We build machine tools, and our toolroom customers want to cut hardened steel and carbide with a wire that is used again and again. Please design a CNC wire-cut spark-erosion machine of the fast-wire kind.

1. Volume: 60 machines a year.
2. Travel under power: at least 400 x 500 mm.
3. Work: up to 400 kg and 30 to 350 mm high, with the upper coolant jet set close above it. Table clamping face at least 450 x 650 mm, for 14 mm T-slot clamps.
4. Taper: at least 2.5 degrees each way at every work height.
5. Wire: 0.18 mm molybdenum at 10 m/s or more, at least 10 s between reversals, tension 8 to 12 N over the whole taper movement.
6. Feed steps no coarser than 0.002 mm; cut profiles within 0.02 mm over 100 mm.
7. Our CNC cabinet stands apart. It drives four stepper motors (up to 3 A, 1000 pulses a turn), supplies 80 V, 5 A cutting pulses, and has a 24 V loop that holds its drive contactor.
8. Our coolant tank also stands apart. Its pump gives 6 l/min at 2 bar and takes 120 W at 230 V from the machine.
9. Wire and work are both live, and must be insulated from the frame.
10. Emulsion and sludge run back to the tank. The X and Y guides stay shielded over the whole travel, and are oiled without removing covers.
11. Supply: 230 V single phase, 10 A.
12. One stop button halts wire, pump, pulses and all feeds.
13. Floor 2.4 x 2.4 m with the slides at their ends, doors shut, hoses and plugs not counted; height 1.9 m; mass 2 t, for the customer's crane.

We have machining, grinding, gear-cutting, sheet-metal, plastics and electrical shops. Foundries, forges, moulders, heat treaters and catalogue suppliers are within reach.

**Design reasoning**

## What the cut asks of the machine

Sparks hardly push on the work, so the feeds only overcome friction. The hard demands are position, a steady wire and insulation in a wet place.

- **Taper:** with the upper arm fully up, the two wire wheels stand 575 mm apart. 2.5 degrees needs 575 x tan 2.5° = 25 mm each way; I give 30.
- **Wire:** 10 s at 10 m/s is 100 m in one stroke of the drum.
- **Work:** 400 kg on two bars is 1,960 N each.

## Where the motion goes

| Choice | Taken | Alternative | Why it loses |
|---|---|---|---|
| Who moves | Work, on a cross table | Column and drum | The drum's vibration and reversals would pass through the slides to the wire |
| Feed | Ball screw with 5 mm lead, gears 20:100 | Motor straight on the same screw | 5/1000 = 0.005 mm a pulse; the gears give 0.001 |
| Upper wheel | Arm lifts 390 mm | Fixed at full height | The jet would start over 380 mm above a 30 mm plate |
| Winding | Drum traverses | Drum stays in place | 40 mm aside over about 265 mm pulls the wire 9 degrees askew at the guide pins |
| Drum | 155 mm, driven directly at 1370 rpm | 120 mm | 8.6 m/s, too slow |

The X rails lie 336 mm either side of the wire. The table's middle moves 277 mm at most, so the middle of a centred load stays between them. The column foot stands 550 mm from the wire, and the tray stops 23 mm short of it.

## Feeding in microns

Each slide runs on two size 25 profile rails with four blocks. The screw travels with its slide and turns in a fixed nut, which keeps the handwheel between the covers. The large gear is split and sprung, so it bears on both flanks of the pinion and takes up the backlash.

A 1.9 N m stepper can push 2π x 9.5 N m x 0.8 / 5 mm = 9.6 kN at stall. Steel bars with rubber faces therefore end each rail, 2 mm beyond the travel.

## Keeping 200 m of wire in order

Two gear stages and a 2 mm screw move the drum 2 x 30/80 x 28/84 = 0.25 mm a turn, which leaves 0.07 mm between turns. The drum reverses 40 mm either side of the middle: 320 turns, 156 m, 14 s. An overtravel sensor trips at 46 mm, and the winding ends at 52.

The wire doubles back round a sprung wheel that takes up 1.9 mm of wire for each millimetre it moves. The spring pulls 19 N, so the wire carries 10 N. Full taper travel moves the wheel about 17 mm; at 0.12 N/mm that changes the wire by about 1 N. A spring stiffer than about 0.22 N/mm would leave the 8 to 12 N band.

The guide wheels turn at about 5,300 rpm in wet grit. They are hardened to 60 HRC and ground, with a flinger and a sealed plug or cap beside each bearing.

## Two live sides in a wet machine

The work stands on six acrylic posts, 60 mm across and 79 high. The screws from above and below don't meet: 22 mm of acrylic stays between their holes. The wire's bearings sit in phenolic sleeves with 3 mm walls, and phenolic discs carry the drum tube. A carbide contact beside each main wheel feeds the pulses into the wire.

The two cross bars are 37 mm square with a 10 mm ledge. Loaded in the middle of a 710 mm span, each takes 1,960 x 710 / 4 = 348 N m. Through a clamp hole that is about 45 N/mm². The sag is about 0.4 mm, so the operator levels heavy work after loading it.

Each nozzle leaves a ring of 14 mm² round its core. Half of 6 l/min makes a jet of 3.6 m/s round the wire.

## Pieces for sixty machines a year

| Pieces | Material | Process and what it asks |
|---|---|---|
| Bed, saddle, table, column and base, arms, pedestal, carriage | Cast iron GJL-300 | Cast from foam patterns: ribs and windows without core boxes or draft; aged, milled, the column ground |
| Drum housings | GJL-300 | Sand cast with 1 to 2 degrees of draft, 3 mm stock |
| Gear cases, taper frame, U slide | GJL-300 | Milled |
| Wire heads, forks, pin holders | Stainless 304 | Milled; slots open to a cutter |
| V slide, end stops | Steel S235 | Milled, blackened |
| Fixture rails, cross bars | Steel C45 | Milled |
| Gears | C45 | Turned, hobbed |
| Wheels, spindles | 100Cr6 | Turned, hardened, ground |
| Insulators | Phenolic laminate, acetal, acrylic | Turned |
| Covers, tray, cabinet | Steel DC01, 1.52 mm | Laser cut or punched, bent, coated |

Rails, ball screws, motors, bearings, contacts, ruby pins, springs and switchgear are bought. At this volume no injection mould is needed.

## Building it from the bed up

1. Level the bed; fit the cable harness, column, X rails, stops, nut bracket and screw.
2. Slide the saddle over its screw, bolt it to the blocks, then add bearings and gears. Repeat for the table.
3. Fit the way covers, tray, lower arm and fixture, then the upper arm and the taper head. The wheel sets are pressed together on the bench and laid into their holders through a gate.
4. Mount pedestal, carriage and the balanced drum, wind the wire onto it and screw the cap over the crank hole.
5. Hang and wire the cabinet, string the wire, test every stop.

Column base, pedestal and drum housings are aligned and bolted first; then their dowel holes are reamed through both pieces.

## Check against the brief

| Need | Verdict |
|---|---|
| 60 a year | Met: no process here needs a larger volume |
| Travel 400 x 500 | Met: 450 x 550 |
| Work 400 kg | Met with the load shared by both cross bars: about 45 N/mm² in each, where C45 yields at about 305; the design is rated for 450 kg, which makes about 51 |
| Height 30 to 350 | Met: the upper nozzle stands 23 to 413 above the ledges |
| Face 450 x 650, T-slots | Met: 500 x 750, three 14 mm slots |
| Taper 2.5° | Met: 30 in 575 is 2.99° at the greatest height |
| Wire speed, reversals | Met: 11.1 m/s and 14 s, where 10 of each are asked |
| Tension | About 9 to 11 N at the sprung wheel by calculation; to be tested with the wire running, since the other wheels add friction |
| Feed step | Met: 0.001 mm for the work; 0.002 mm, just at the limit, for the upper wheel's taper slides, whose screws have 2 mm lead and no gears |
| Profile 0.02 mm | Not shown yet: the errors of screws, gears, guides and wire have still to be added up, then a 100 mm profile cut and measured |
| CNC cabinet | Met: 2.8 A for X and Y, 1.3 A for U and V, of 3 A; the 5 A pulses pass through 10 A sockets and 2.5 mm² leads |
| Coolant supply | A switched outlet for the pump and a valve for each jet are built in; whether 2 bar drives 3 l/min through each 4 mm hose and its 2.5 mm elbow is doubtful: the upper hose, 1.4 m long, takes about 0.8 bar and the elbow about as much again, before valve, fittings and lift. It is to be tested, and if the flow falls short, hose, elbow and the nozzle plate's M5 port must be larger |
| Insulation | Built in; to be tested wet. The thinnest walls are 1.9 mm at the contact screws and 0.7 mm at the nozzle cores, where the wire runs in a 10 mm bore |
| Coolant return, shielding | The table's gutter drains through a G1 pipe and the bed's deck through a G3/8 tail; whether the sludge runs out too is to be tested, and if it settles, gutter, pipe and deck, which all lie level, need a fall. The covers reach past the rails or to their ends; splash to be tested |
| Oiling | Met: one hand pump serves all eight blocks and both feed nuts |
| Supply 10 A | Met: 5 + 0.8 + 0.4 = 6.2 A |
| Stop button | Met in the circuit: a second contact opens the CNC cabinet's loop; to be proved on each machine |
| Floor | Met: 2.15 x 2.16 m at the end stops, within 2.4 x 2.4 |
| Height | Met: 1.68 m of 1.9 with the levelling bolts fully out |
| Mass 2 t | Met on the estimate of 1,650 kg, dry |

I accept these weak spots, all but the first and the fourth:

- The saddle stops 27 mm from the column base, and the tray 23 mm from the column's foot. That is too little for a hand, so safety is missed here, and people must keep out while X runs. Before release, the column and its base need pressure-sensitive strips facing both gaps, which open the CNC cabinet's 24 V loop at a touch. The model doesn't have them: a strip that fits the gaps and gives way for as far as X runs on, its fixing and its wiring into the loop have still to be worked out. That X then stops before it crushes a hand is to be tested.
- The lower nozzle passes under the cross bars and so stands 58 mm below the work.
- Raising the arm through its whole range takes 98 turns of the handwheel, and the wire must be slackened first.
- With the arm low, the full taper movement would lean the wire 9 degrees and press it on a nozzle core, so the controller must hold it to 6. That limit belongs in the buyer's CNC cabinet, and the buyer has still to confirm it.
- The drum's crank hole is 22 mm wide, and the shaft end turns 3 mm behind the lid's face, where a finger would reach it. A 44 mm cap on two screws therefore covers the hole; it is taken off only to wind wire with the main switch off.
- Wheel bearings and wire wear out and are changed on a schedule.

design.py (build123d, millimetres) builds the pieces and their assembly, and ends with product, the parts list, where each made piece names the folder of its shop programs. Its other words: bodies: what moves as one, the first standing still; joins: how the copies of a body hold; joints: a tree, each at 0 in the pose drawn; stops: copies that meet at the end of a range; couples: gears, screws, belts and cables; springs: their two ends; cables: drawn only; order: each copy with the way it comes from, and how far; show: about six seconds of the product at work; carries: the load of its use; yearly: how many are made in a year; spec: the ratings, loads, sizes and flows of such a product; drives: what moves each axis; tools: tool points with their payload; harnesses: wires and cables with their ends, holds and runs, cut to length; tolerances: datums, sizes and fits that matter, by piece. Part 1 of 8:

FILE: design.py
"""Fast-wire CNC wire-cut EDM machine with 450 x 550 of table travel.

The wire stands at x = y = 0. The saddle runs along x, the table along y; column and drum stand at -x.
"""

import math
from collections import defaultdict
from typing import NamedTuple

from build123d import *


UP, DOWN = Vector(0, 0, 1), Vector(0, 0, -1)
RIGHT, LEFT = Vector(1, 0, 0), Vector(-1, 0, 0)
BACK, FRONT = Vector(0, 1, 0), Vector(0, -1, 0)
BOTH = (-1, 1)
CUT = Mode.SUBTRACT
ON_END = (Align.CENTER, Align.CENTER, Align.MIN)

SHEET = 1.52  # 16 gauge, bent at a radius of one thickness
FOLD = 2 * SHEET  # outside radius of a bend
PLAQUE = 1.21  # aluminium scales and plates
SEAM = 0.2  # gap between flanges at a corner
TICK = 0.3  # width and depth of engraved ticks
DRAFT, CAST_STOCK, CAST_FILLET = 1, 3, 6  # of the castings that are moulded in sand; the large ones are cast from foam, without draft
LEAD_IN = 0.5  # chamfer at the mouth of a seat
HAND_EDGE = 0.5  # chamfer on the edges of large milled pieces that a hand meets
DOWEL_SLIP, DOWEL_POSITION = 0.03, 0.025  # a piece that slides onto standing dowels is reamed so much over; the zone in which such holes lie
BEARING_FIT, KEY_FIT = 0.005, 0.02  # interference of a bearing ring on a k5 journal or in an M6 seat, and of a key in its P9 seat

# Metric screws: pitch, clearance hole, counterbore
THREAD = {3: (0.5, 3.4, 6.5), 4: (0.7, 4.5, 8), 5: (0.8, 5.5, 10), 6: (1, 6.6, 11), 8: (1.25, 9, 15), 10: (1.5, 11, 18), 12: (1.75, 13.5, 20), 16: (2, 17.5, 26)}
CAP_HEAD = {3: (5.5, 2.5), 4: (7, 3), 5: (8.5, 4), 6: (10, 5), 8: (13, 6), 10: (16, 8), 12: (18, 10)}  # ISO 4762: across, socket
PAN_HEAD = {3: (5.6, 2.4), 4: (8, 3.1), 5: (9.5, 3.7), 6: (12, 4.6)}  # ISO 7045: across, high
HEXAGON = {3: (5.5, 2, 2.4), 4: (7, 2.8, 3.2), 6: (10, 4, 5.2), 8: (13, 5.3, 6.8), 10: (16, 6.4, 8.4), 16: (24, 10, 14.8)}  # across flats, ISO 4017 head, ISO 4032 nut
KEY = {4: (4, 2.5, 1.8), 5: (5, 3, 2.3), 8: (7, 4, 3.3)}  # DIN 6885 by width: height, depth in shaft, depth in hub


# ---------------------------------------------------------------- features

def span(half, middle=0):
    return middle - half, middle + half


def way_of(place, way=UP):
    return (place * Pos(way)).position - place.position


def datum(point):
    """Sizes given under this are the machine's; the piece's own origin lies at the point."""
    return Locations(-Vector(point))


def rounded_outline(corners):
    """A face with corners of (u, v) or (u, v, radius)."""
    with BuildSketch(mode=Mode.PRIVATE) as outline:
        Polygon(*[c[:2] for c in corners], align=None)
        for radius in sorted({c[2] for c in corners if len(c) > 2 and c[2]}):
            rounded = [Vector(c[:2]) for c in corners if c[2:] == (radius,)]
            fillet([v for v in outline.vertices() if any((Vector(v) - p).length < 1e-4 for p in rounded)], radius)
    return outline.sketch


def prism(axis, corners, limits, mode=Mode.ADD):
    """An outline extruded along x (y, z), y (x, z) or z (x, y)."""
    low, high = sorted(limits)
    plane = {"x": Plane.YZ.offset(low), "y": Plane.XZ.offset(-high), "z": Plane.XY.offset(low)}[axis]
    add(extrude(plane * rounded_outline(corners), amount=high - low, dir=plane.z_dir, mode=Mode.PRIVATE), mode=mode)


def block(xs, ys, zs, r=0, along="z", mode=Mode.ADD):
    """A block between limits, its edges along one axis rounded by r."""
    us, vs, ws = {"x": (ys, zs, xs), "y": (xs, zs, ys), "z": (xs, ys, zs)}[along]
    prism(along, [(us[0], vs[0], r), (us[1], vs[0], r), (us[1], vs[1], r), (us[0], vs[1], r)], ws, mode)


def pocket(xs, ys, zs, r=0, along="z"):
    block(xs, ys, zs, r, along, CUT)


def break_edges(edges):
    chamfer([edge for edge in edges if not edge.is_interior], HAND_EDGE)


def stopped_chamfers(edges):
    """On straight edges along the axes, up to the rounded corners that they run into."""
    for edge in edges:
        with BuildSketch(Plane(edge @ 0, z_dir=edge % 0), mode=Mode.PRIVATE) as cutter:
            RegularPolygon(HAND_EDGE, 4)
        extrude(cutter.sketch, amount=edge.length, mode=CUT)


def drafted(corners, y, way, length, angle=DRAFT, mode=Mode.ADD):
    """An outline of (x, z, radius) at y that narrows along the way, so that it draws from the sand."""
    with BuildSketch(Plane.XZ.offset(-y)) as outline:
        add(rounded_outline(corners))
    add(extrude(outline.sketch if way == FRONT else -outline.sketch.face(), amount=length, taper=angle, mode=Mode.PRIVATE), mode=mode)


def cells(rooms, zs, r):
    """The rooms between a casting's ribs, each (xs, ys), filleted to the deck above."""
    with BuildPart(mode=Mode.PRIVATE) as cores:
        with BuildSketch(Plane.XY.offset(zs[0])):
            for xs, ys in rooms:
                with Locations((sum(xs) / 2, sum(ys) / 2)):
                    RectangleRounded(abs(xs[1] - xs[0]), abs(ys[1] - ys[0]), r)
        extrude(amount=zs[1] - zs[0])
        fillet(cores.edges().group_by(Axis.Z)[-1], CAST_FILLET)
    add(cores.part, mode=CUT)


def boss(places, way, d, length, mode=Mode.ADD):
    with Locations(*[Plane(p, z_dir=way).location for p in places]):
        Cylinder(d / 2, length, align=ON_END, mode=mode)


def drill(places, way, d, depth):
    boss(places, way, d, depth, CUT)


def seat_bore(mouth, way, d, depth):
    """A bore that fits, with its lead-in."""
    with Locations(Plane(mouth, z_dir=way).location):
        turned([(0, 0), (d / 2 + LEAD_IN, 0), (d / 2, LEAD_IN), (d / 2, depth), (0, depth)], CUT)


def turned(profile, mode=Mode.ADD):
    """A closed profile of (radius, z) or (radius, z, fillet), revolved about z."""
    with BuildSketch(Plane.XZ) as half:
        Polygon(*[c[:2] for c in profile], align=None)
        for corner in [c for c in profile if len(c) > 2]:
            fillet(half.vertices().sort_by_distance(corner[:2])[0], corner[2])
    add(revolve(half.sketch, Axis.Z, mode=Mode.PRIVATE), mode=mode)


def stepped(start, steps, bore=0, edge=0.5):
    """A shaft or sleeve along z from start, in steps of (diameter, up to z), both ends chamfered."""
    line, z = [], start
    for d, end in steps:
        line += [(d / 2, z), (d / 2, end)]
        z = end
    if edge:
        line = [(line[0][0] - edge, start), (line[0][0], start + edge), *line[1:-1], (line[-1][0], z - edge), (line[-1][0] - edge, z)]
    turned([(bore / 2, start), *line, (bore / 2, z)])


def hexagon(flats, zs, mode=Mode.ADD):
    prism("z", ring_of(flats / math.cos(math.pi / 6), range(0, 360, 60)), zs, mode)


def ring_of(circle, angles):
    return [(circle / 2 * math.cos(math.radians(a)), circle / 2 * math.sin(math.radians(a))) for a in angles]


def keyway(d, width, zs):
    """In a hub on the z axis, toward +y."""
    pocket(span(width / 2), (0, d / 2 + KEY[width][2]), zs)


def key_seat(d, width, length, z):
    """In a shaft on the z axis, toward +y."""
    with Locations(key_place(d, width, z)):
        add(make_key(width, length), mode=CUT)


def key_place(d, width, z):
    return Plane((0, d / 2 - KEY[width][1], z), x_dir=UP, z_dir=BACK).location


def tee_slot(middle, top, throat, head, room, floor):
    half = [(throat / 2, top), (throat / 2, top - floor + room), (head / 2, top - floor + room), (head / 2, top - floor)]
    return [(middle + u, v) for u, v in half] + [(middle - u, v) for u, v in reversed(half)]


def folded(axis, line, limits, t=SHEET):
    """Sheet bent along a line that gives one of its faces; the metal lies to its left. A third number is a bend's inside radius."""
    points = [Vector(p[:2]) for p in line]
    normals = [UP.cross((b - a).normalized()) for a, b in zip(points, points[1:])]
    near, far = [], []
    for k, point in enumerate(points):
        before, after = normals[max(k - 1, 0)], normals[min(k, len(normals) - 1)]
        other, turn = point + (before + after) * (t / (1 + before.dot(after))), before.cross(after).Z
        inside = line[k][2] if len(line[k]) > 2 else t
        radii = (0, 0) if abs(turn) < 1e-9 else (inside + t, inside) if turn > 0 else (inside, inside + t)
        near.append((point.X, point.Y, radii[0]))
        far.append((other.X, other.Y, radii[1]))
    prism(axis, near + far[::-1], limits)


def pan(xs, ys, depth):
    """A sheet on z = 0 with four flanges bent up."""
    folded("y", [(xs[0], depth), (xs[0], 0), (xs[1], 0), (xs[1], depth)], inset(ys, FOLD + SEAM))
    folded("x", [(ys[0], depth), (ys[0], 0), (ys[1], 0), (ys[1], depth)], inset(xs, FOLD + SEAM))
    for y in (ys[0], ys[1] - SHEET):
        block(xs, (y, y + SHEET), (FOLD + SEAM, depth))
    for x in (xs[0], xs[1] - SHEET):
        block((x, x + SHEET), inset(ys, SHEET + SEAM), (FOLD + SEAM, depth))


def inset(limits, by):
    return limits[0] + by, limits[1] - by


def ticks(count, pitch, lengths, top):
    """A scale along x about the origin, engraved from y = 0 in a face at z = top; each tenth tick is long."""
    with BuildSketch(Plane.XY.offset(top - TICK)) as marks:
        for length, long in zip(lengths, (False, True)):
            with Locations(*[((k - (count - 1) / 2) * pitch, length / 2) for k in range(count) if (k % 10 == 0) == long]):
                Rectangle(TICK, length)
    add(extrude(marks.sketch, amount=TICK, mode=Mode.PRIVATE), mode=CUT)


def spur(module, teeth, zs, phase=0):
    """A spur gear's toothed disc: 20 degrees, backlash 0.05 module, with a tooth at the angle phase."""
    pitch_r = module * teeth / 2
    base_r, root_r, tip_r = pitch_r * math.cos(math.radians(20)), pitch_r - 1.25 * module, pitch_r + module
    start_r = max(base_r, root_r)

    def involute(r):
        angle = math.acos(min(base_r / r, 1))
        return math.tan(angle) - angle

    def flank(k, side, r):
        angle = math.radians(phase) + 2 * math.pi * k / teeth + side * ((math.pi / 2 - 0.05) / teeth + involute(pitch_r) - involute(r))
        return Vector(r * math.cos(angle), r * math.sin(angle), zs[0])

    edges = []
    for k in range(teeth):
        for side in BOTH:
            edges.append(Edge.make_three_point_arc(*(flank(k, side, r) for r in (start_r, pitch_r, tip_r))))
            if start_r > root_r:
                edges.append(Edge.make_line(flank(k, side, root_r), flank(k, side, start_r)))
        edges += [Edge.make_line(flank(k, -1, tip_r), flank(k, 1, tip_r)), Edge.make_line(flank(k, 1, root_r), flank(k + 1, -1, root_r))]
    extrude(Face(Wire(edges)), amount=zs[1] - zs[0], dir=UP)


# ---------------------------------------------------------------- screwed joints

class Fixing(NamedTuple):
    """A set of like screws: where their heads bear, the way they point, and the length that they clamp."""
    standard: str
    d: int
    length: float
    grip: float
    spots: list

    def at(self, *places):
        return self._replace(spots=[((p * Pos(seat)).position, (p * Pos(way)).position - p.position) for p in places for seat, way in self.spots])

    def places(self, along=0, sense=1):
        return [Plane(seat + way * along, z_dir=way * sense).location for seat, way in self.spots]


def fixing(standard, d, length, grip, way, seats):
    return Fixing(standard, d, length, grip, [(Vector(seat), way) for seat in seats])


def cap_screws(*sizes):
    return fixing("ISO4762", *sizes)


def pan_screws(*sizes):
    return fixing("ISO7045", *sizes)


def set_screws(d, length, way, seats):
    return fixing("ISO4026", d, length, 0, way, seats)


def dowels(d, length, grip, way, seats):
    return fixing("ISO2338", d, length, grip, way, seats)


def stepped_hole(*steps):
    """What a drill and a counterbore or tap take away, in steps of (diameter, from z, to z)."""
    line = [(d / 2, 0, z) for d, *zs in steps if zs[0] != zs[1] for z in zs]
    return Solid.revolve(Face(Wire.make_polygon([(0, 0, line[0][2]), *line, (0, 0, line[-1][2])])), 360, Axis.Z)


def clear(screws, sunk=0):
    """Clearance holes, with counterbores of the depth sunk."""
    _, hole, counterbore = THREAD[screws.d]
    with Locations(*screws.places()):
        add(stepped_hole((counterbore, -sunk, 0), (hole, 0, screws.grip)), mode=CUT)


def tap(*fixings, through=0):
    """Tapped holes: through a wall of that thickness, or blind, tapped 1.5 pitches past the tip and drilled 2 more."""
    holes = []
    for screws in fixings:
        pitch = THREAD[screws.d][0]
        depth = through or screws.length - screws.grip + 1.5 * pitch
        hole = stepped_hole((screws.d, 0, depth), (round(screws.d - pitch + 0.01, 1), depth, through or depth + 2 * pitch))
        holes += [place * hole for place in screws.places(screws.grip)]
    add(holes, mode=CUT)


def ream(*pin_sets, proud=0, over=0):
    """Dowel holes, 2 deeper than the pins; proud is the metal above their tops."""
    for pins in pin_sets:
        with Locations(*pins.places(-proud)):
            Cylinder((pins.d + over) / 2, proud + pins.length + 2, align=ON_END, mode=CUT)


# ---------------------------------------------------------------- standard parts

def make_screw(standard, d, length):
    with BuildPart() as screw:
        boss([(0, 0, 0)], DOWN, d, length)
        if standard == "ISO4762":
            across, socket = CAP_HEAD[d]
            turned([(0, 0), (across / 2, 0), (across / 2, 0.9 * d), (across / 2 - 0.1 * d, d), (0, d)])
            hexagon(socket, (0.45 * d, d), CUT)
        elif standard == "ISO7045":
            across, high = PAN_HEAD[d]
            turned([(0, 0), (across / 2, 0), (across / 2, high, 0.6 * high), (0, high)])
            for w, h in ((0.5, 0.1), (0.1, 0.5)):
                pocket(span(w * d), span(h * d), (0.4 * high, high))
        elif standard == "ISO4017":
            hexagon(HEXAGON[d][0], (0, HEXAGON[d][1]))
        else:
            hexagon(d / 2, (-0.45 * d, 0), CUT)
    return screw.part


def make_shoulder_screw(d, length, thread, thread_length, head, high):
    """ISO 7379, with the shoulder's end on z = 0."""
    with BuildPart() as screw:
        stepped(-thread_length, [(thread, 0), (d - 0.03, length), (head, length + high)])
        hexagon(d / 2, (length + high / 2, length + high), CUT)
    return screw.part


def make_dowel(d, length):
    with BuildPart() as pin:
        stepped(0, [(d + 0.012, length)], edge=d / 10)  # m6
    return pin.part


def make_nut(d, high=0):
    with BuildPart() as nut:
        hexagon(HEXAGON[d][0], (0, high or HEXAGON[d][2]))
        Hole(d / 2)
    return nut.part


def make_dome_nut():
    """DIN 1587 M10."""
    with BuildPart() as nut:
        hexagon(HEXAGON[10][0], (0, 8))
        turned([(0, 8), (7.6, 8), (7.6, 20, 7), (0, 20)])
        drill([(0, 0, 0)], UP, 10, 12)
    return nut.part


def make_nylon_insert_nut():
    """ISO 7040 M10."""
    flats, _, high = HEXAGON[10]
    with BuildPart() as nut:
        hexagon(flats, (0, high))
        turned([(0, high), (7.5, high), (7.5, high + 3, 1), (0, high + 3)])
        Hole(5)
    return nut.part


def make_lock_nut(d, outside, width):
    with BuildPart() as nut:
        stepped(0, [(outside - 5, 1), (outside, width)], d, 0.3)
        with PolarLocations(outside / 2, 4):
            Box(4, 4, 2 * width, mode=CUT)
    return nut.part


def make_ring(bore, outside, width):
    """Washers, bushes, pins and rings."""
    with BuildPart() as ring:
        stepped(0, [(outside, width)], bore, 0)
    return ring.part


def make_spring(outside, length, wire, turns):
    """A compression spring with ground ends, at its fitted length."""
    with BuildPart() as spring:
        coil = Edge.make_helix(length / turns, length, (outside - wire) / 2)
        with BuildSketch(Plane(coil @ 0, z_dir=coil % 0)):
            Circle(wire / 2)
        sweep(path=coil, is_frenet=True)
        block(span(outside), span(outside), (0, length), mode=Mode.INTERSECT)
    return spring.part


def make_inner_ring(bore, outside, width):
    return make_ring(bore - BEARING_FIT, bore + 0.32 * (outside - bore), width)


def make_outer_ring(bore, outside, width):
    return make_ring(bore + 0.32 * (outside - bore) + 0.2, outside, width)


def make_circlip(groove, outside, width):
    with BuildPart() as clip:
        stepped(0, [(outside, width)], groove, 0)
        pocket(span(1.5), (0, outside), (0, width))
    return clip.part


def make_key(width, length, tight=0):
    with BuildPart(mode=Mode.PRIVATE) as key:
        with BuildSketch():
            SlotOverall(length, width + tight)
        extrude(amount=KEY[width][0])
    return key.part


B_7204, B_6204, B_6004, B_7001, B_626, B_624 = (20, 47, 14), (20, 47, 14), (20, 42, 12), (12, 28, 8), (6, 19, 6), (4, 13, 5)  # bore, outside, width


class Guide(NamedTuple):
    """A profile rail and its block."""
    rail: tuple  # width, height, waist
    holes: tuple  # pitch, diameter, counterbore, its depth
    height: float
    gap: float
    block: tuple  # length, steel length, width
    taps: tuple  # along, across, thread, depth
    oil_port: float = 0  # height of the M6 ports in the end caps
    side_port: tuple = ()  # of the M6 ports in both sides of one end cap: along, height

    def rail_holes(self, length):
        count = int((length - 2 * self.holes[2]) // self.holes[0]) + 1
        return [((k - (count - 1) / 2) * self.holes[0], 0, self.rail[1] - self.holes[3]) for k in range(count)]

    def block_holes(self, above=0):
        return [(i * self.taps[0] / 2, j * self.taps[1] / 2, self.height + above) for i in BOTH for j in BOTH]

    def oil_ports(self):
        if self.side_port:
            return [Plane((self.side_port[0], side * (self.block[2] / 2 - 0.5), self.side_port[1]), z_dir=BACK * side).location for side in BOTH]
        return [Plane((side * self.block[0] / 2, 0, self.oil_port), z_dir=RIGHT * side).location for side in BOTH if self.oil_port]

    def section(self, play=0):
        w, h, n = self.rail[0] / 2 + play, self.rail[1], self.rail[2] / 2 + play
        half = [(w, 0), (w, 0.45 * h), (n, 0.58 * h), (n, 0.68 * h), (w, 0.8 * h), (w, h + play)]
        return half + [(-y, z) for y, z in reversed(half)]


GUIDE_25 = Guide((23, 22, 16.6), (60, 7, 11, 9), 40, 5.5, (84, 58, 48), (35, 35, 6, 8), 31)
GUIDE_20 = Guide((20, 17.5, 14.6), (60, 6, 9.5, 8.5), 30, 4.6, (77.5, 50.5, 44), (36, 32, 5, 6), side_port=(30, 12))
GUIDE_12 = Guide((12, 8, 10), (25, 3.5, 6, 4.5), 13, 3, (45.4, 32.4, 27), (20, 20, 3, 3.5))
BUFFER_D, BUFFER_H, BUFFER_FLOOR = 20, 28, 15
OIL_PORT = (6, 6)  # thread, depth


def make_rail(guide, length):
    with BuildPart() as rail:
        prism("x", guide.section(), span(length / 2))
        drill(guide.rail_holes(length), DOWN, guide.holes[1], guide.rail[1])
        drill(guide.rail_holes(length), UP, guide.holes[2], guide.rail[1])
    return rail.part


def make_rail_block(guide):
    length, steel, width = guide.block
    with BuildPart() as runner:
        block(span(steel / 2), span(width / 2), (guide.gap, guide.height))
        block(span(length / 2), span(width / 2 - 0.5), (guide.gap, guide.height - 1))
        prism("x", guide.section(0.1), span(length), CUT)
        drill(guide.block_holes(), DOWN, guide.taps[2], guide.taps[3])
        for port in guide.oil_ports():
            drill([port.position], way_of(port, DOWN), *OIL_PORT)
    return runner.part


def make_buffer():
    with BuildPart() as buffer:
        stepped(0, [(BUFFER_D, BUFFER_H)], THREAD[6][1])
        drill([(0, 0, BUFFER_FLOOR)], UP, THREAD[6][2], BUFFER_H)
    return buffer.part


def buffer_screws(places):
    return cap_screws(6, 25, BUFFER_FLOOR, DOWN, [(0, 0, BUFFER_FLOOR)]).at(*places)


def along_rails(rails, reach):
    return [rail * Pos(side * reach, 0, 0) for rail in rails for side in BOTH]


def make_gland(thread, bore):
    """A nylon gland; its thread points to -z."""
    with BuildPart() as gland:
        turned([(0, -10), (thread / 2, -10), (thread / 2, 0), (thread / 2 + 2, 0), (thread / 2 + 2, 24, 3), (0, 24)])
        hexagon(thread + 7, (0, 5))
        hexagon(thread + 6, (9, 18))
        Hole(bore / 2)
    return gland.part


CLIP_BAND, SMALL_CLIP, PAIR_CLIP = 1.2, 4.4, 9
RING_T, EARTH_COLLAR = 0.8, 4  # a ring terminal lies on the collar of an earth stud
CLIP_SCREW = pan_screws(4, 8, 2 * CLIP_BAND, DOWN, [(0, 0, 2 * CLIP_BAND)])


def clip_eye(d):
    return Vector(0, 6 + d / 2, CLIP_BAND + d / 2)


def clip_at(point, along, normal):
    return Plane(point, x_dir=along, z_dir=normal).location


def clip_over(point, along, normal, d=SMALL_CLIP):
    """The place of a clip whose eye lies over the point."""
    return clip_at(point, along, normal) * Pos(0, -clip_eye(d).Y, 0)


def make_p_clip(d):
    """The cable or hose runs along x."""
    with BuildPart() as clip:
        block(span(5), (-5, clip_eye(d).Y), (0, CLIP_SCREW.grip))
        boss([clip_eye(d) + LEFT * 5], RIGHT, d + 2 * CLIP_BAND - 0.1, 10)
        drill([clip_eye(d) + LEFT * 5], RIGHT, d, 10)
        clear(CLIP_SCREW)
    return clip.part


def make_earth_stud(root=0):
    """Welded on by its collar, or screwed in by a root of that length."""
    with BuildPart() as stud:
        stepped(-root, [(6, EARTH_COLLAR + 10)])
        hexagon(13, (0, EARTH_COLLAR))
    return stud.part


def make_earth_nut():
    """A serrated flange nut, which doesn't shake loose."""
    with BuildPart() as nut:
        turned([(0, 0), (7.1, 0), (7.1, 1.1), (4.5, 2.2), (0, 2.2)])
        hexagon(HEXAGON[6][0], (0, 6))
        Hole(3)
    return nut.part


ELBOW = (18, 8)  # reach and height of its tube end


def make_push_elbow(thread, bore, outlet=0):
    """A swivelling push-in elbow; the tube leaves along +x."""
    reach, high = ELBOW
    with BuildPart() as elbow:
        stepped(-4, [(thread, 0), (9, high + 5)], edge=0.3)
        boss([(0, 0, high)], RIGHT, bore + 5.6, reach)
        drill([(reach, 0, high)], LEFT, bore, reach + 2)
        drill([(0, 0, high)], DOWN, outlet or 0.625 * bore, high + 4)
    return elbow.part


def make_hose_tail(thread, thread_length, flats, tail, length):
    with BuildPart() as fitting:
        stepped(-thread_length, [(thread, 0), (tail - 1, length - 12), (tail + 1, length - 6), (tail, length)])
        hexagon(flats, (0, 7))
        Hole(0.38 * tail)
    return fitting.part


# ---------------------------------------------------------------- main sizes

X_TRAVEL, Y_TRAVEL, TAPER_TRAVEL, TRAVERSE = 450, 550, 60, 180
LIFT_RANGE = (-100, 290)
SLIDE_X, TABLE_Y = -47, 95  # where saddle and table stand, from the middle of their travel
COLUMN_X, DRUM_X, DRUM_Z = -644, -1016, 930

BED_X, BED_HALF, BED_Z = (-1240, 450), 480, (5, 467)
BED_WALL, BED_RIB, BED_RIM, BED_CORNER = 18, 14, 25, 25
DECK_Z, PAD_Z = (435, 455), 460
X_RAIL_Y, X_RAIL_Z = 336, 490
BLOCK_REACH = 150  # from a slide's middle to its blocks
SADDLE_HALF, SADDLE_Z = (318, 418), (X_RAIL_Z + GUIDE_25.height, 632)
SADDLE_DECK = (600, 615)
DECK_NOSE = 12  # radius of the deck's rear edge, over which the table's cable loop runs out
Y_RAIL_X = 222
TABLE_HALF, TABLE_Z = (289, 435), (SADDLE_Z[1] + GUIDE_25.height, 773)
FACE_HALF, FACE_Z = (250, 375), 780  # the clamping face

BED_AT, SADDLE_AT, TABLE_AT = (0, 0, 0), (SLIDE_X, 0, SADDLE_Z[0]), (SLIDE_X, TABLE_Y, TABLE_Z[0])
ON_SADDLE, ON_TABLE = Pos(SLIDE_X, 0, 0), Pos(SLIDE_X, TABLE_Y, 0)
HALF_TURN = Rot(0, 0, 180)
TWO_WAYS = (Location(), HALF_TURN)


def facing_front(x, y, z):
    """A plate's place: its x to the right, its y up, its z toward the operator."""
    return Plane((x, y, z), x_dir=RIGHT, z_dir=FRONT).location


def facing_right(x, y, z):
    return Plane((x, y, z), x_dir=BACK, z_dir=RIGHT).location


def facing_back(x, y, z):
    return Plane((x, y, z), x_dir=LEFT, z_dir=BACK).location


def facing_left(x, y, z):
    return Plane((x, y, z), x_dir=FRONT, z_dir=LEFT).location


# ---------------------------------------------------------------- X and Y guides

OVERRUN = 2  # from where a limit sensor ends the travel to the end stop
X_RAIL_L, Y_RAIL_L = (travel + 2 * (OVERRUN + BLOCK_REACH) + GUIDE_25.block[0] for travel in (X_TRAVEL, Y_TRAVEL))
X_RAILS = [Pos(0, side * X_RAIL_Y, X_RAIL_Z) for side in BOTH]
Y_RAILS = [Pos(SLIDE_X + side * Y_RAIL_X, 0, SADDLE_Z[1]) * Rot(0, 0, 90) for side in BOTH]
X_BLOCKS = along_rails([ON_SADDLE * rail for rail in X_RAILS], BLOCK_REACH)
Y_BLOCKS = along_rails([Pos(0, TABLE_Y, 0) * rail for rail in Y_RAILS], BLOCK_REACH)
END_STOP, STOP_PAD = (16, 46, 16), 4  # a steel bar across each rail's end takes the stalled feed's thrust: thickness, width, height; its rubber facing
X_STOPS, Y_STOPS = ([rail * way * Pos(length / 2 + STOP_PAD, 0, 0) for rail in rails for way in TWO_WAYS[::-1]] for rails, length in ((X_RAILS, X_RAIL_L), (Y_RAILS, Y_RAIL_L)))
END_STOP_SCREWS = cap_screws(8, 30, END_STOP[2], DOWN, [(END_STOP[0] / 2, y, END_STOP[2]) for y in span(13)])
X_RAIL_SCREWS = cap_screws(6, 25, 13, DOWN, GUIDE_25.rail_holes(X_RAIL_L)).at(*X_RAILS)
Y_RAIL_SCREWS = cap_screws(6, 25, 13, DOWN, GUIDE_25.rail_holes(Y_RAIL_L)).at(*Y_RAILS)
X_BLOCK_SCREWS = cap_screws(6, 60, 53, DOWN, GUIDE_25.block_holes(53)).at(*X_BLOCKS)
Y_BLOCK_SCREWS = cap_screws(6, 80, 73, DOWN, GUIDE_25.block_holes(73)).at(*Y_BLOCKS)
RAIL_SHOULDER = (12, 4)  # the datum edge beside the first rail: wide, high
X_SHOULDER, Y_SHOULDER = ((-rail - GUIDE_25.rail[0] / 2 - RAIL_SHOULDER[0], -rail - GUIDE_25.rail[0] / 2) for rail in (X_RAIL_Y, Y_RAIL_X))

def make_end_stop():
    thick, width, high = END_STOP
    with BuildPart() as bar:
        block((0, thick), span(width / 2), (0, high))
        clear(END_STOP_SCREWS)
    return bar.part


def make_buffer_pad():
    with BuildPart() as pad:
        block(span(END_STOP[1] / 2), (1, END_STOP[2]), (0, STOP_PAD), 1)
    return pad.part


# ---------------------------------------------------------------- feed units
# Each screw travels with its slide. Its frame: origin on the end of the slide's nose, z outward along the screw, y up.

X_SCREW_Z, Y_SCREW_Z = 529, 688
X_NOSE, Y_NOSE = 106, 80
NOSE_X, NOSE_HALF, NOSE_ROOT = (-40, 30), 40, 20
TUNNEL_HALF, TUNNEL_TOP = 48, 34
FEED_LEAD, FEED_MODULE, FEED_TEETH = 5, 1, (20, 100)
FEED_CENTRES = FEED_MODULE * sum(FEED_TEETH) / 2
FEED_SHOULDER, CASE_SPIGOT, CASE_FLOOR, CASE_DEPTH = -32, 4, 10, 34
CASE_NIP = 0.03  # the spigot meets the bearings before the case meets the nose
CASE_X, CASE_HALF = (-60, 92), 57
GEAR_Z, SPLIT_Z, GEAR_HUB = (13, 21), (21, 28), (32, 33)
GEAR_KEY_Z, WHEEL_KEY_Z = 23, 66
GEAR_SPRING, GEAR_SPRING_AT = (6, 20), 33  # diameter and fitted length; distance from the axis
SPRING_SLACK, GEAR_PIN_HOLE = 3, ((GEAR_SPRING_AT, 0), 4)  # a pocket's free end; a pin through both gears holds their teeth in line while they are slid into mesh
DIAL_D, DIAL_Z, FEED_WHEEL_D, FEED_WHEEL_Z = 104, (41, 56), 100, (56, 76)
DIAL_TICKS, DIAL_FLUTE = (100, (9, 5)), (1.587, 0.15)  # number, long and short; each is the flute of an end mill of this size, so deep
WHEEL_DISH = ((19, 31), 8)  # between hub and rim: radii, depth
COVER_WALL = 46  # where the way cover's inner wall crosses the screw
TAIL_HALF, TAIL_T, TAIL_LIP, TAIL_BEARING = 72, 19, 4, 6
TAIL_RECESS = (span(TAIL_HALF + 1), (-NOSE_HALF, TUNNEL_TOP + 1))
NUT_HEIGHT, NUT_FACE = 59, 30  # the nut's axis above its pad; its flange from the bracket's middle

X_FEED = facing_right(SLIDE_X + SADDLE_HALF[0] + X_NOSE, 0, X_SCREW_Z)
Y_FEED = facing_front(SLIDE_X, TABLE_Y - TABLE_HALF[1] - Y_NOSE, Y_SCREW_Z)
FEEDS = (X_FEED, Y_FEED)
X_TAIL, Y_TAIL = -X_NOSE - 2 * SADDLE_HALF[0], -Y_NOSE - 2 * TABLE_HALF[1]  # the slide's far end
TAILS = (X_FEED * Pos(0, 0, X_TAIL), Y_FEED * Pos(0, 0, Y_TAIL))
NUT_BRACKETS = (facing_right(0, 0, X_SCREW_Z), facing_front(SLIDE_X, 0, Y_SCREW_Z))
NUT_HOLES = ring_of(51, (0, 45, 135, 180, 225, 315))  # ball nut 25
NEMA_23_HOLES = [(i * 23.57, j * 23.57) for i in BOTH for j in BOTH]
CRANK_AT = (39, 0, 82)
NUT_OIL_PORT = Rot(0, 0, -22.5) * Plane((31, 0, 5), x_dir=UP, z_dir=RIGHT).location
NUT_BORE, NOSE_BORE, TAIL_BORE, CASE_BORE, GEAR_ROOM = 40, 40, 37, 38, 106
MOTOR_SPIGOT, PINION_HOLE, SPRING_POCKET = (38.2, 3), 24, 3.1

NUT_SCREWS = cap_screws(6, 20, 10, DOWN, [(x, y, NUT_FACE + 10) for x, y in NUT_HOLES])
BRACKET_SCREWS = cap_screws(8, 30, 16, FRONT, [(i * 28, 16 - NUT_HEIGHT, j * 43) for i in BOTH for j in BOTH])
BRACKET_DOWELS = dowels(6, 28, 16, FRONT, [(side * 10, 16 - NUT_HEIGHT, side * 46) for side in BOTH])
CASE_SCREWS = cap_screws(6, 16, 4, DOWN, [(i * 20, j * 31, 4) for i in BOTH for j in BOTH])
FEED_MOTOR_SCREWS = cap_screws(4, 12, 5, UP, [(FEED_CENTRES + x, y, -5) for x, y in NEMA_23_HOLES])
CASE_LID_SCREWS = pan_screws(4, 10, SHEET, DOWN, [(x, y, CASE_DEPTH + SHEET) for x in inset(CASE_X, 10) for y in span(CASE_HALF - 10)])
TAIL_SCREWS = cap_screws(8, 20, 7, UP, [(side * 60, 18, TAIL_T - 7) for side in BOTH])
PINION_SCREW = set_screws(4, 5, FRONT, [(0, 8.5, 8.5)])

# The motor cables cross each slide in a U.
DECK_PORT, SADDLE_PORT = (90, 240, PAD_Z), (SLIDE_X + 160, 82, SADDLE_DECK[1])
BED_CLIP, SADDLE_CLIP = clip_at((0, 252, DECK_Z[1]), LEFT, UP), clip_at((SLIDE_X, 132, SADDLE_Z[0]), RIGHT, DOWN)
X_MOTOR_CLIPS = [ON_SADDLE * clip_at((x, y, SADDLE_Z[0]), RIGHT, DOWN) for x, y in ((Y_RAIL_X, 150), (SADDLE_HALF[0] - 10, 160))]
DECK_CLIP = clip_at((SLIDE_X + 174, 150, SADDLE_DECK[1]), BACK, UP)
TABLE_CLIPS = [ON_TABLE * clip_at((x, y, TABLE_Z[0]), FRONT, DOWN) for x, y in ((72, 127), (110, -127), (160, -410))]


def nose_and_tunnel(length, tail):
    """In the feed's frame: the way for screw and nut under a slide, the recess for the tail plate, and the bearing nose."""
    pocket(span(TUNNEL_HALF), (-NOSE_HALF, TUNNEL_TOP), (tail, -length - NOSE_ROOT), CAST_FILLET)
    pocket(*TAIL_RECESS, (tail, tail + TAIL_T), 8)
    block(NOSE_X, span(NOSE_HALF), (-length - NOSE_ROOT, 0), CAST_FILLET)


def nose_bores(length):
    seat_bore((0, 0, 0), DOWN, B_7204[1], -FEED_SHOULDER)
    drill([(0, 0, 0)], DOWN, NOSE_BORE, length + NOSE_ROOT)


def make_feed_screw(tail):
    """Ball screw 25 x 5, its ends machined to order."""
    seat = tail + TAIL_BEARING
    with BuildPart() as screw:
        stepped(seat - 5, [(20, seat - 1.3), (19, seat), (20, seat + B_6004[2]), (25, FEED_SHOULDER), (20, GEAR_Z[0]), (17, GEAR_HUB[1] - 0.5),
                           (14, FEED_WHEEL_Z[1] - 1), (10, FEED_WHEEL_Z[1] + 12)])
        key_seat(17, 5, 16, GEAR_KEY_Z)
        key_seat(14, 5, 16, WHEEL_KEY_Z)
    return screw.part


def make_feed_nut():
    """Preloaded double nut; its flange seats on z = 0."""
    with BuildPart() as nut:
        stepped(-86, [(39.98, -44), (38, -40), (39.98, 0), (62, 10)], 25.1)
        block(span(31), span(24), (-86, 10), mode=Mode.INTERSECT)
        drill([(x, y, 0) for x, y in NUT_HOLES], UP, 6.6, 10)
        drill([NUT_OIL_PORT.position], way_of(NUT_OIL_PORT, DOWN), *OIL_PORT)
    return nut.part


def make_nut_bracket():
    with BuildPart() as bracket:
        block(span(38), (-NUT_HEIGHT, 16 - NUT_HEIGHT), span(55))
        block(span(38), (-NUT_HEIGHT, 30), span(NUT_FACE))
        seat_bore((0, 0, NUT_FACE), DOWN, NUT_BORE, 2 * NUT_FACE)  # nut housing 25
        tap(NUT_SCREWS)
        clear(BRACKET_SCREWS)
        ream(BRACKET_DOWELS)
    return bracket.part


def make_tail_plate():
    with BuildPart() as plate:
        block(span(TAIL_HALF), (-30, TUNNEL_TOP), (0, TAIL_T), 8)
        Hole(TAIL_BORE / 2)
        seat_bore((0, 0, TAIL_T), DOWN, B_6004[1], TAIL_T - TAIL_LIP)
        clear(TAIL_SCREWS, TAIL_T)
    return plate.part


def make_gear_case():
    """Its spigot clamps the outer rings of the bearing pair."""
    with BuildPart() as case:
        block(CASE_X, span(CASE_HALF), (0, CASE_DEPTH), 10)
        boss([(0, 0, 0)], DOWN, B_7204[1] - 0.04, CASE_SPIGOT + CASE_NIP)
        drill([(0, 0, CASE_FLOOR)], UP, GEAR_ROOM, CASE_DEPTH)
        pocket((0, FEED_CENTRES + 16), span(16), (CASE_FLOOR, CASE_DEPTH), 12)
        Hole(CASE_BORE / 2)
        drill([(FEED_CENTRES, 0, 0)], UP, *MOTOR_SPIGOT)  # NEMA 23 mount
        drill([(FEED_CENTRES, 0, 0)], UP, PINION_HOLE, CASE_FLOOR)
        clear(CASE_SCREWS, CASE_FLOOR)
        tap(FEED_MOTOR_SCREWS)
        tap(CASE_LID_SCREWS)
    return case.part


def make_gear_lid():
    with BuildPart() as lid, datum((0, 0, CASE_DEPTH)):
        block(CASE_X, span(CASE_HALF), (CASE_DEPTH, CASE_DEPTH + SHEET), 10)
        drill([(0, 0, CASE_DEPTH)], UP, 29, SHEET)
        clear(CASE_LID_SCREWS)
    return lid.part


def spring_rooms(sense):
    """Each (xs, y). The two gears' pockets run on past opposite ends of a spring, so each end bears on one gear only."""
    return [(span((GEAR_SPRING[1] + SPRING_SLACK) / 2, side * sense * SPRING_SLACK / 2), side * GEAR_SPRING_AT) for side in BOTH]


def spring_pockets(zs, sense):
    for xs, y in spring_rooms(sense):
        pocket(xs, span(GEAR_SPRING[0] / 2 + 0.1, y), zs)
        drill([(x, edge, zs[0]) for x in inset(xs, 1.5) for edge in span(GEAR_SPRING[0] / 2, y)], UP, 3.2, zs[1] - zs[0])
    drill([(*GEAR_PIN_HOLE[0], GEAR_Z[0])], UP, GEAR_PIN_HOLE[1], SPLIT_Z[1] - GEAR_Z[0])


def make_feed_gear():
    with BuildPart() as gear:
        spur(FEED_MODULE, FEED_TEETH[1], GEAR_Z)
        stepped(GEAR_Z[1], [(GEAR_HUB[0] - 0.04, SPLIT_Z[1]), (30.3, SPLIT_Z[1] + 1.6), (GEAR_HUB[0] - 0.04, GEAR_HUB[1])], edge=0)
        Hole(17 / 2)
        keyway(17, 5, (GEAR_Z[0], GEAR_HUB[1]))
        spring_pockets((GEAR_Z[1] - SPRING_POCKET, GEAR_Z[1]), 1)
    return gear.part


def make_split_gear():
    """The loose half of the feed gear: two springs turn it against the pinion's other flanks with 1.4 N m, twice what the screw needs."""
    with BuildPart() as gear:
        spur(FEED_MODULE, FEED_TEETH[1], SPLIT_Z)
        Hole(GEAR_HUB[0] / 2)
        spring_pockets((SPLIT_Z[0], SPLIT_Z[0] + SPRING_POCKET), -1)
    return gear.part


def make_feed_pinion():
    with BuildPart() as pinion:
        spur(FEED_MODULE, FEED_TEETH[0], (GEAR_Z[0], SPLIT_Z[1] + 1), 180 / FEED_TEETH[0])
        stepped(4, [(17, GEAR_Z[0])], edge=0)
        Hole(8 / 2)
        tap(PINION_SCREW, through=8)
    return pinion.part


def make_feed_motor():
    """NEMA 23 stepper, 76 long."""
    with BuildPart() as case:
        block(span(28.2), span(28.2), (-76, 0), 4)
        with GridLocations(56.4, 56.4, 2, 2):
            pocket(span(9.5), span(9.5), (-76, -5), 4.8)
        boss([(0, 0, 0)], UP, 38.1, 1.6)
        drill([(x, y, 0) for x, y in NEMA_23_HOLES], DOWN, 5.1, 5)
        drill([(0, 0, -60)], UP, 8.1, 62)
    return case.part


def make_feed_motor_shaft():
    with BuildPart() as shaft:
        stepped(-59.9, [(8, 21)])
        pocket(span(4), (3.5, 4), (6, 21))
    return shaft.part


def make_dial():
    """100 divisions of 0.05."""
    (count, lengths), (d, depth) = DIAL_TICKS, DIAL_FLUTE
    with BuildPart() as dial:
        stepped(GEAR_HUB[1], [(28, DIAL_Z[0]), (DIAL_D, DIAL_Z[1])], 14)
        for number, length in zip((count // 10, count), lengths):
            with Locations((0, 0, DIAL_Z[1] - length)), PolarLocations((DIAL_D + d) / 2 - depth, number):
                Cylinder(d / 2, length, align=ON_END, mode=CUT)
    return dial.part


def make_feed_wheel():
    back, front, rim, r = *FEED_WHEEL_Z, CRANK_AT[2], FEED_WHEEL_D / 2
    (hub, inner), depth = WHEEL_DISH
    with BuildPart() as wheel:
        turned([(7, back), (r - 6, back), (r, back + 8, 4), (r, rim, 6), (inner, rim, 2), (inner, front - depth), (hub, front - depth), (hub, front), (7, front)])
        keyway(14, 5, FEED_WHEEL_Z)
        tap(set_screws(8, 12, DOWN, [CRANK_AT]))
    return wheel.part


def make_crank_handle():
    """Screwed into a handwheel's rim by its M8 stud."""
    with BuildPart() as handle:
        turned([(0, -12), (3.4, -12), (4, -11.4), (4, -2.5), (3.1, -2.5), (3.1, 0), (6, 0), (7, 44, 2), (0, 44)])
    return handle.part


# ---------------------------------------------------------------- way covers, skirts and scales

class Cover(NamedTuple):
    """A forked way cover. Its frame: origin on the slide's end at the top face, x outward."""
    length: float
    half: float
    gap: float  # half the room between its legs
    bridge: float
    height: float
    apron: float  # how far the nose comes down
    screw_z: float
    slope: float = 90  # of the nose


X_COVER_TOP, COVER_NOSE, COVER_FLANGE = 625, 30, 34
X_COVER = Cover(352, SADDLE_HALF[1] + SHEET, 255, X_NOSE + COVER_WALL, 137, 84, X_SCREW_Z - X_COVER_TOP)
REAR_COVER = X_COVER._replace(length=328, slope=50)  # it reaches the rail's end over the whole travel
Y_COVER = Cover(365, TABLE_HALF[0] + SHEET, 172, Y_NOSE + COVER_WALL, 133, 133, Y_SCREW_Z - TABLE_Z[1])
X_COVER_AT, REAR_COVER_AT = (ON_SADDLE * way * Pos(SADDLE_HALF[0], 0, X_COVER_TOP) for way in TWO_WAYS)
Y_COVERS = [ON_TABLE * Rot(0, 0, turn) * Pos(TABLE_HALF[1], 0, TABLE_Z[1]) for turn in (-90, 90)]
LEG_HALF = (X_COVER.half - X_COVER.gap) / 2
REAR_LEGS = [REAR_COVER_AT * Pos(0, side * (X_COVER.gap + LEG_HALF), 0) for side in BOTH]  # they pass either side of the column
SADDLE_SKIRT_Z, TABLE_SKIRT_Z = (X_COVER_TOP - X_COVER.height, 570), (TABLE_Z[1] - Y_COVER.height + 4, 741)
SADDLE_SKIRTS = [ON_SADDLE * way * facing_front(0, -SADDLE_HALF[1], SADDLE_SKIRT_Z[0]) for way in TWO_WAYS]
TABLE_SKIRTS = [ON_TABLE * way * facing_right(TABLE_HALF[0], 0, TABLE_SKIRT_Z[0]) for way in TWO_WAYS]
SCALE_W, SCALE_PITCH = 27, 5
X_SCALE_L, Y_SCALE_L = 474, 596
X_POINTER, Y_POINTER = -15, 5
X_SCALE_AT, Y_SCALE_AT = SADDLE_SKIRTS[0] * Pos(X_POINTER, 2, SHEET), TABLE_SKIRTS[0] * Pos(Y_POINTER, 3, SHEET)
POINTERS = (Pos(X_POINTER, -SADDLE_HALF[1] - 4, PAD_Z), Pos(SLIDE_X + TABLE_HALF[0] + 4, Y_POINTER, SADDLE_Z[1] - 10) * Rot(0, 0, 90))


def cover_screws(ys):
    return cap_screws(6, 12, SHEET, LEFT, [(SHEET, y, -22) for y in ys])


def leg_screws(cover):
    return cover_screws([side * y for side in BOTH for y in inset((cover.gap, cover.half), 30)])


def scale_rivets(length):
    return [(x, SCALE_W - 6, PLAQUE) for x in (7 - length / 2, 0, length / 2 - 7)]


REAR_LEG_SCREWS = cover_screws(span(LEG_HALF - 30))
SADDLE_SKIRT_SCREWS = pan_screws(5, 10, SHEET, DOWN, [(x, SADDLE_SKIRT_Z[1] - SADDLE_SKIRT_Z[0] - 9, SHEET) for x in span(SADDLE_HALF[0] - 10)])
TABLE_SKIRT_SCREWS = pan_screws(5, 10, SHEET, DOWN, [(x, TABLE_SKIRT_Z[1] - TABLE_SKIRT_Z[0] - 13, SHEET) for x in (20 - TABLE_HALF[1], 0, TABLE_HALF[1] - 20)])
X_SCALE_SCREWS, Y_SCALE_SCREWS = (pan_screws(3, 4, PLAQUE, DOWN, scale_rivets(length)) for length in (X_SCALE_L, Y_SCALE_L))
POINTER_SCREW = pan_screws(4, 8, SHEET, DOWN, [(0, -10, SHEET)])


def cover_line(cover):
    knee = cover.length - cover.apron * math.tan(math.radians(90 - cover.slope))
    return [(cover.length, -cover.apron), (knee, 0, COVER_NOSE - SHEET), (0, 0), (0, -COVER_FLANGE)]


def cheek_places(place, half):
    return [place * Pos(0, side * (half - SHEET / 2), 0) for side in BOTH]


def make_cover_top(cover):
    with BuildPart() as top:
        folded("y", cover_line(cover), span(cover.half))
        pocket((cover.bridge, 2 * cover.length), span(cover.gap), (-cover.height, 0), SHEET)
        clear(leg_screws(cover))
    return top.part


def make_rear_cover_top():
    with BuildPart() as top:
        folded("y", cover_line(REAR_COVER), span(LEG_HALF))
        clear(REAR_LEG_SCREWS)
    return top.part


def cheek_outline(cover):
    slope = math.radians(cover.slope)
    tip, knee = cover.length - SHEET * math.sin(slope), cover_line(cover)[1][0] - SHEET * math.tan(slope / 2)
    nose = [(tip, -cover.apron - SHEET * math.cos(slope))] * (cover.slope < 90) + [(knee, -SHEET, COVER_NOSE - SHEET)]
    return [(0, -cover.height), (tip, -cover.height), *nose, (SHEET, -SHEET, SHEET), (SHEET, -COVER_FLANGE - SEAM), (0, -COVER_FLANGE - SEAM)]


def make_cover_cheek(cover):
    with BuildPart() as cheek:
        prism("y", cheek_outline(cover), span(SHEET / 2))
    return cheek.part


def make_cover_fork(cover, opening=None):
    """The inner wall, with an arch for the dial or another opening (y, z, diameter)."""
    y, z, d = opening or (0, cover.screw_z, DIAL_D + 8)
    with BuildPart() as fork:
        folded("z", [(cover.length, -cover.gap), (cover.bridge, -cover.gap), (cover.bridge, cover.gap), (cover.length, cover.gap)], (-cover.height, 0))
        prism("y", cheek_outline(cover), span(cover.half), Mode.INTERSECT)
        drill([(cover.bridge, y, z)], LEFT, d, SHEET)
    return fork.part


def make_drain_fork():
    """The drain pipe passes through it, and rests in it under the hose's weight"""
    return make_cover_fork(Y_COVER, (-DRAIN_X, DRAIN_Z - TABLE_Z[1], 36))


def make_skirt(half, zs, screws, scale_screws=None):
    with BuildPart() as skirt:
        block(span(half), (0, zs[1] - zs[0]), (0, SHEET))
        clear(screws)
        tap(scale_screws, through=SHEET)
    return skirt.part


def make_saddle_skirt():
    return make_skirt(SADDLE_HALF[0] - SEAM, SADDLE_SKIRT_Z, SADDLE_SKIRT_SCREWS, X_SCALE_SCREWS.at(SADDLE_SKIRTS[0].inverse() * X_SCALE_AT))


def make_table_skirt():
    return make_skirt(TABLE_HALF[1] - SEAM, TABLE_SKIRT_Z, TABLE_SKIRT_SCREWS, Y_SCALE_SCREWS.at(TABLE_SKIRTS[0].inverse() * Y_SCALE_AT))


def make_travel_scale(length, travel, screws):
    with BuildPart() as rule:
        block(span(length / 2), (0, SCALE_W), (0, PLAQUE), 1)
        ticks(travel // SCALE_PITCH + 1, SCALE_PITCH, (7, 13), PLAQUE)
        clear(screws)
    return rule.part


def make_pointer():
    with BuildPart() as pointer:
        folded("x", [(-15, 0), (0, 0), (0, 34)], span(8))
        prism("y", [(-8, 0), (8, 0), (8, 28), (1, 34), (-1, 34), (-8, 28)], (-15, 0), Mode.INTERSECT)
        clear(POINTER_SCREW)
    return pointer.part


# ---------------------------------------------------------------- saddle and table

WAY_LUG = ((205, 314), 442, 572)  # the way seats run on past the saddle's front and rear: across, out to, underside
WAY_END = ((196, 262), 492, 590)
DRIP_HOLE, DRIP_HOLES = 14, [(x, y, POINTERS[1].position.Z) for x in span(283, SLIDE_X) for y in span(276)]  # the saddle's gutters empty onto the bed's deck, inside the rails

GUTTER_HALF, GUTTER_Z, TABLE_CEILING = (272, 408), 752, 738
TABLE_SLOTS, PLUG_H, PLUG_SQUEEZE = (-150, 0, 150), 2.5, 1.3
DRAIN_X, DRAIN_Z, SUMP_D, SUMP_Y = -112, 712, 25, (FACE_HALF[1] + GUTTER_HALF[1]) / 2
DRAIN_BORE, DRAIN_THREAD = (30.5, TABLE_HALF[1] - SUMP_Y + 14), 20
TABLE_SLOT = (14, 23, 9, 23)  # T-slot 14: throat, head, room, floor
DRAIN_AT = ON_TABLE * facing_back(DRAIN_X, TABLE_HALF[1], DRAIN_Z)
DRAIN_PIPE, DRAIN_ELBOW = (322, 16, 26), (30, 70)  # length, engaged thread and bore; reach and drop: the return hose hangs beside the bed over the whole travel
G_1, G_3_8, G_1_4, G_1_8 = 33.25, 16.66, 13.16, 9.73
WORK_GLAND, WORK_GLAND_SIZE = ON_TABLE * Pos(212, SUMP_Y, GUTTER_Z), (12, 3.8)  # the pulse lead comes up through the gutter; thread, bore
WORK_CLIPS = [ON_TABLE * clip_over(point, along, DOWN) for point, along in (((189, 10, TABLE_Z[0]), RIGHT), ((268, 150, TABLE_Z[0]), BACK), ((245, 290, TABLE_CEILING), BACK))]
NUT_PAD = (62, 44)  # half sizes, along and across the screw
SADDLE_EYES = set_screws(12, 20, DOWN, [(x, y, SADDLE_DECK[1]) for x in span(150, SLIDE_X) for y in span(390)])  # for eye bolts
STRAP_THREAD = set_screws(6, 6, BACK, [(SLIDE_X + 284, -WAY_LUG[1], 615)])  # for the strap that locks the table in transit


def mirrored(*bands):
    return [(side * a, side * b) for a, b in bands for side in BOTH]


def saddle_casting():
    (hx, hy), (low, top) = SADDLE_HALF, SADDLE_Z
    with BuildPart() as casting:
        with Locations(ON_SADDLE):
            block(span(hx), span(hy), SADDLE_Z)
            for xs, reach, under in (WAY_LUG, WAY_END):
                for band in mirrored(xs):
                    block(band, span(reach), (under, top), 10)
            prism("y", [(-192, top), (-180, SADDLE_DECK[1]), (180, SADDLE_DECK[1]), (192, top)], span(hy), CUT)
            fillet(casting.edges().sort_by_distance((SLIDE_X, hy, SADDLE_DECK[1]))[0], DECK_NOSE)
            for band in mirrored((TABLE_HALF[0] - 15, hx - 8)):  # drip gutters
                pocket(band, span(WAY_LUG[1] - 12), (POINTERS[1].position.Z, top), 10)
            block(Y_SHOULDER, span(Y_RAIL_L / 2), (top, top + RAIL_SHOULDER[1]))
            block(span(NUT_PAD[1]), span(NUT_PAD[0]), (SADDLE_DECK[1], Y_SCREW_Z - NUT_HEIGHT), 8)
            ends = mirrored((310, hy - 16))
            cells([(xs, ys) for band, start in (((7, 200), 62), ((244, hx - 20), TAIL_HALF + 4)) for xs in mirrored(band) for ys in mirrored((start, 170), (184, 296))]
                  + [(xs, ys) for xs in [span(108), *mirrored((192, hx - 20))] for ys in ends]
                  + [(xs, span(TUNNEL_HALF - 8)) for xs in mirrored((64, 200))], (low, SADDLE_DECK[0]), 12)
        with Locations(X_FEED):
            nose_and_tunnel(X_NOSE, X_TAIL)
        limit_pad(LIMIT_SENSORS[1], SADDLE_DECK[1])
        SADDLE_OILING.windows()
        drill([SADDLE_PORT, SADDLE_OIL_PORT], DOWN, 32, SADDLE_DECK[1] - SADDLE_DECK[0] + CAST_FILLET)
    return casting.part


def make_saddle():
    with BuildPart() as saddle, datum(SADDLE_AT):
        add(saddle_casting())
        sides = saddle.edges().filter_by(Axis.Y).filter_by(lambda edge: math.isclose(abs(edge.center().X), SADDLE_HALF[0]))
        break_edges(sides.group_by(Axis.Z)[-1])
        with Locations(X_FEED):
            nose_bores(X_NOSE)
        drill(DRIP_HOLES, DOWN, DRIP_HOLE, SADDLE_Z[1] - SADDLE_DECK[0])
        clear(X_BLOCK_SCREWS, SADDLE_DECK[1] - SADDLE_Z[0] - X_BLOCK_SCREWS.grip)
        tap(*saddle_threads())
        ream(BRACKET_DOWELS.at(NUT_BRACKETS[1]))
    return saddle.part


def saddle_threads():
    return (Y_RAIL_SCREWS, END_STOP_SCREWS.at(*Y_STOPS), BRACKET_SCREWS.at(NUT_BRACKETS[1]), CASE_SCREWS.at(X_FEED), TAIL_SCREWS.at(TAILS[0]), SADDLE_EYES, STRAP_THREAD,
            leg_screws(X_COVER).at(X_COVER_AT), REAR_LEG_SCREWS.at(*REAR_LEGS), SADDLE_SKIRT_SCREWS.at(*SADDLE_SKIRTS), POINTER_SCREW.at(POINTERS[1]),
            CLIP_SCREW.at(SADDLE_CLIP, *X_MOTOR_CLIPS, DECK_CLIP, X_LOOP_CLIPS[1], *SADDLE_OILING.clips(*BOTH), *DECK_CLIPS), SADDLE_OILING.bar.screws(),
            LIMIT_DOG_SCREWS.at(*LIMIT_DOGS[0]), LIMIT_SENSOR_SCREWS.at(LIMIT_SENSORS[1]))


def table_casting():
    (hx, hy), (low, top) = TABLE_HALF, TABLE_Z
    with BuildPart() as casting:
        with Locations(ON_TABLE):
            block(span(hx), span(hy), TABLE_Z)
            pocket(span(GUTTER_HALF[0]), span(GUTTER_HALF[1]), (GUTTER_Z, top), 12)
            block(span(FACE_HALF[0]), span(FACE_HALF[1]), (GUTTER_Z, FACE_Z))
            rows = mirrored((7, 120), (134, 246), (260, 362))
            cells([(xs, ys) for xs in [span(TUNNEL_HALF - 8), *mirrored((62, 182))] for ys in rows]
                  + [(xs, ys) for xs in mirrored((196, hx - 18)) for ys in [span(104), *mirrored((196, hy - 22))]], (low, TABLE_CEILING), 12)
        with Locations(Y_FEED):
            nose_and_tunnel(Y_NOSE, Y_TAIL)
        TABLE_OILING.windows()
    return casting.part
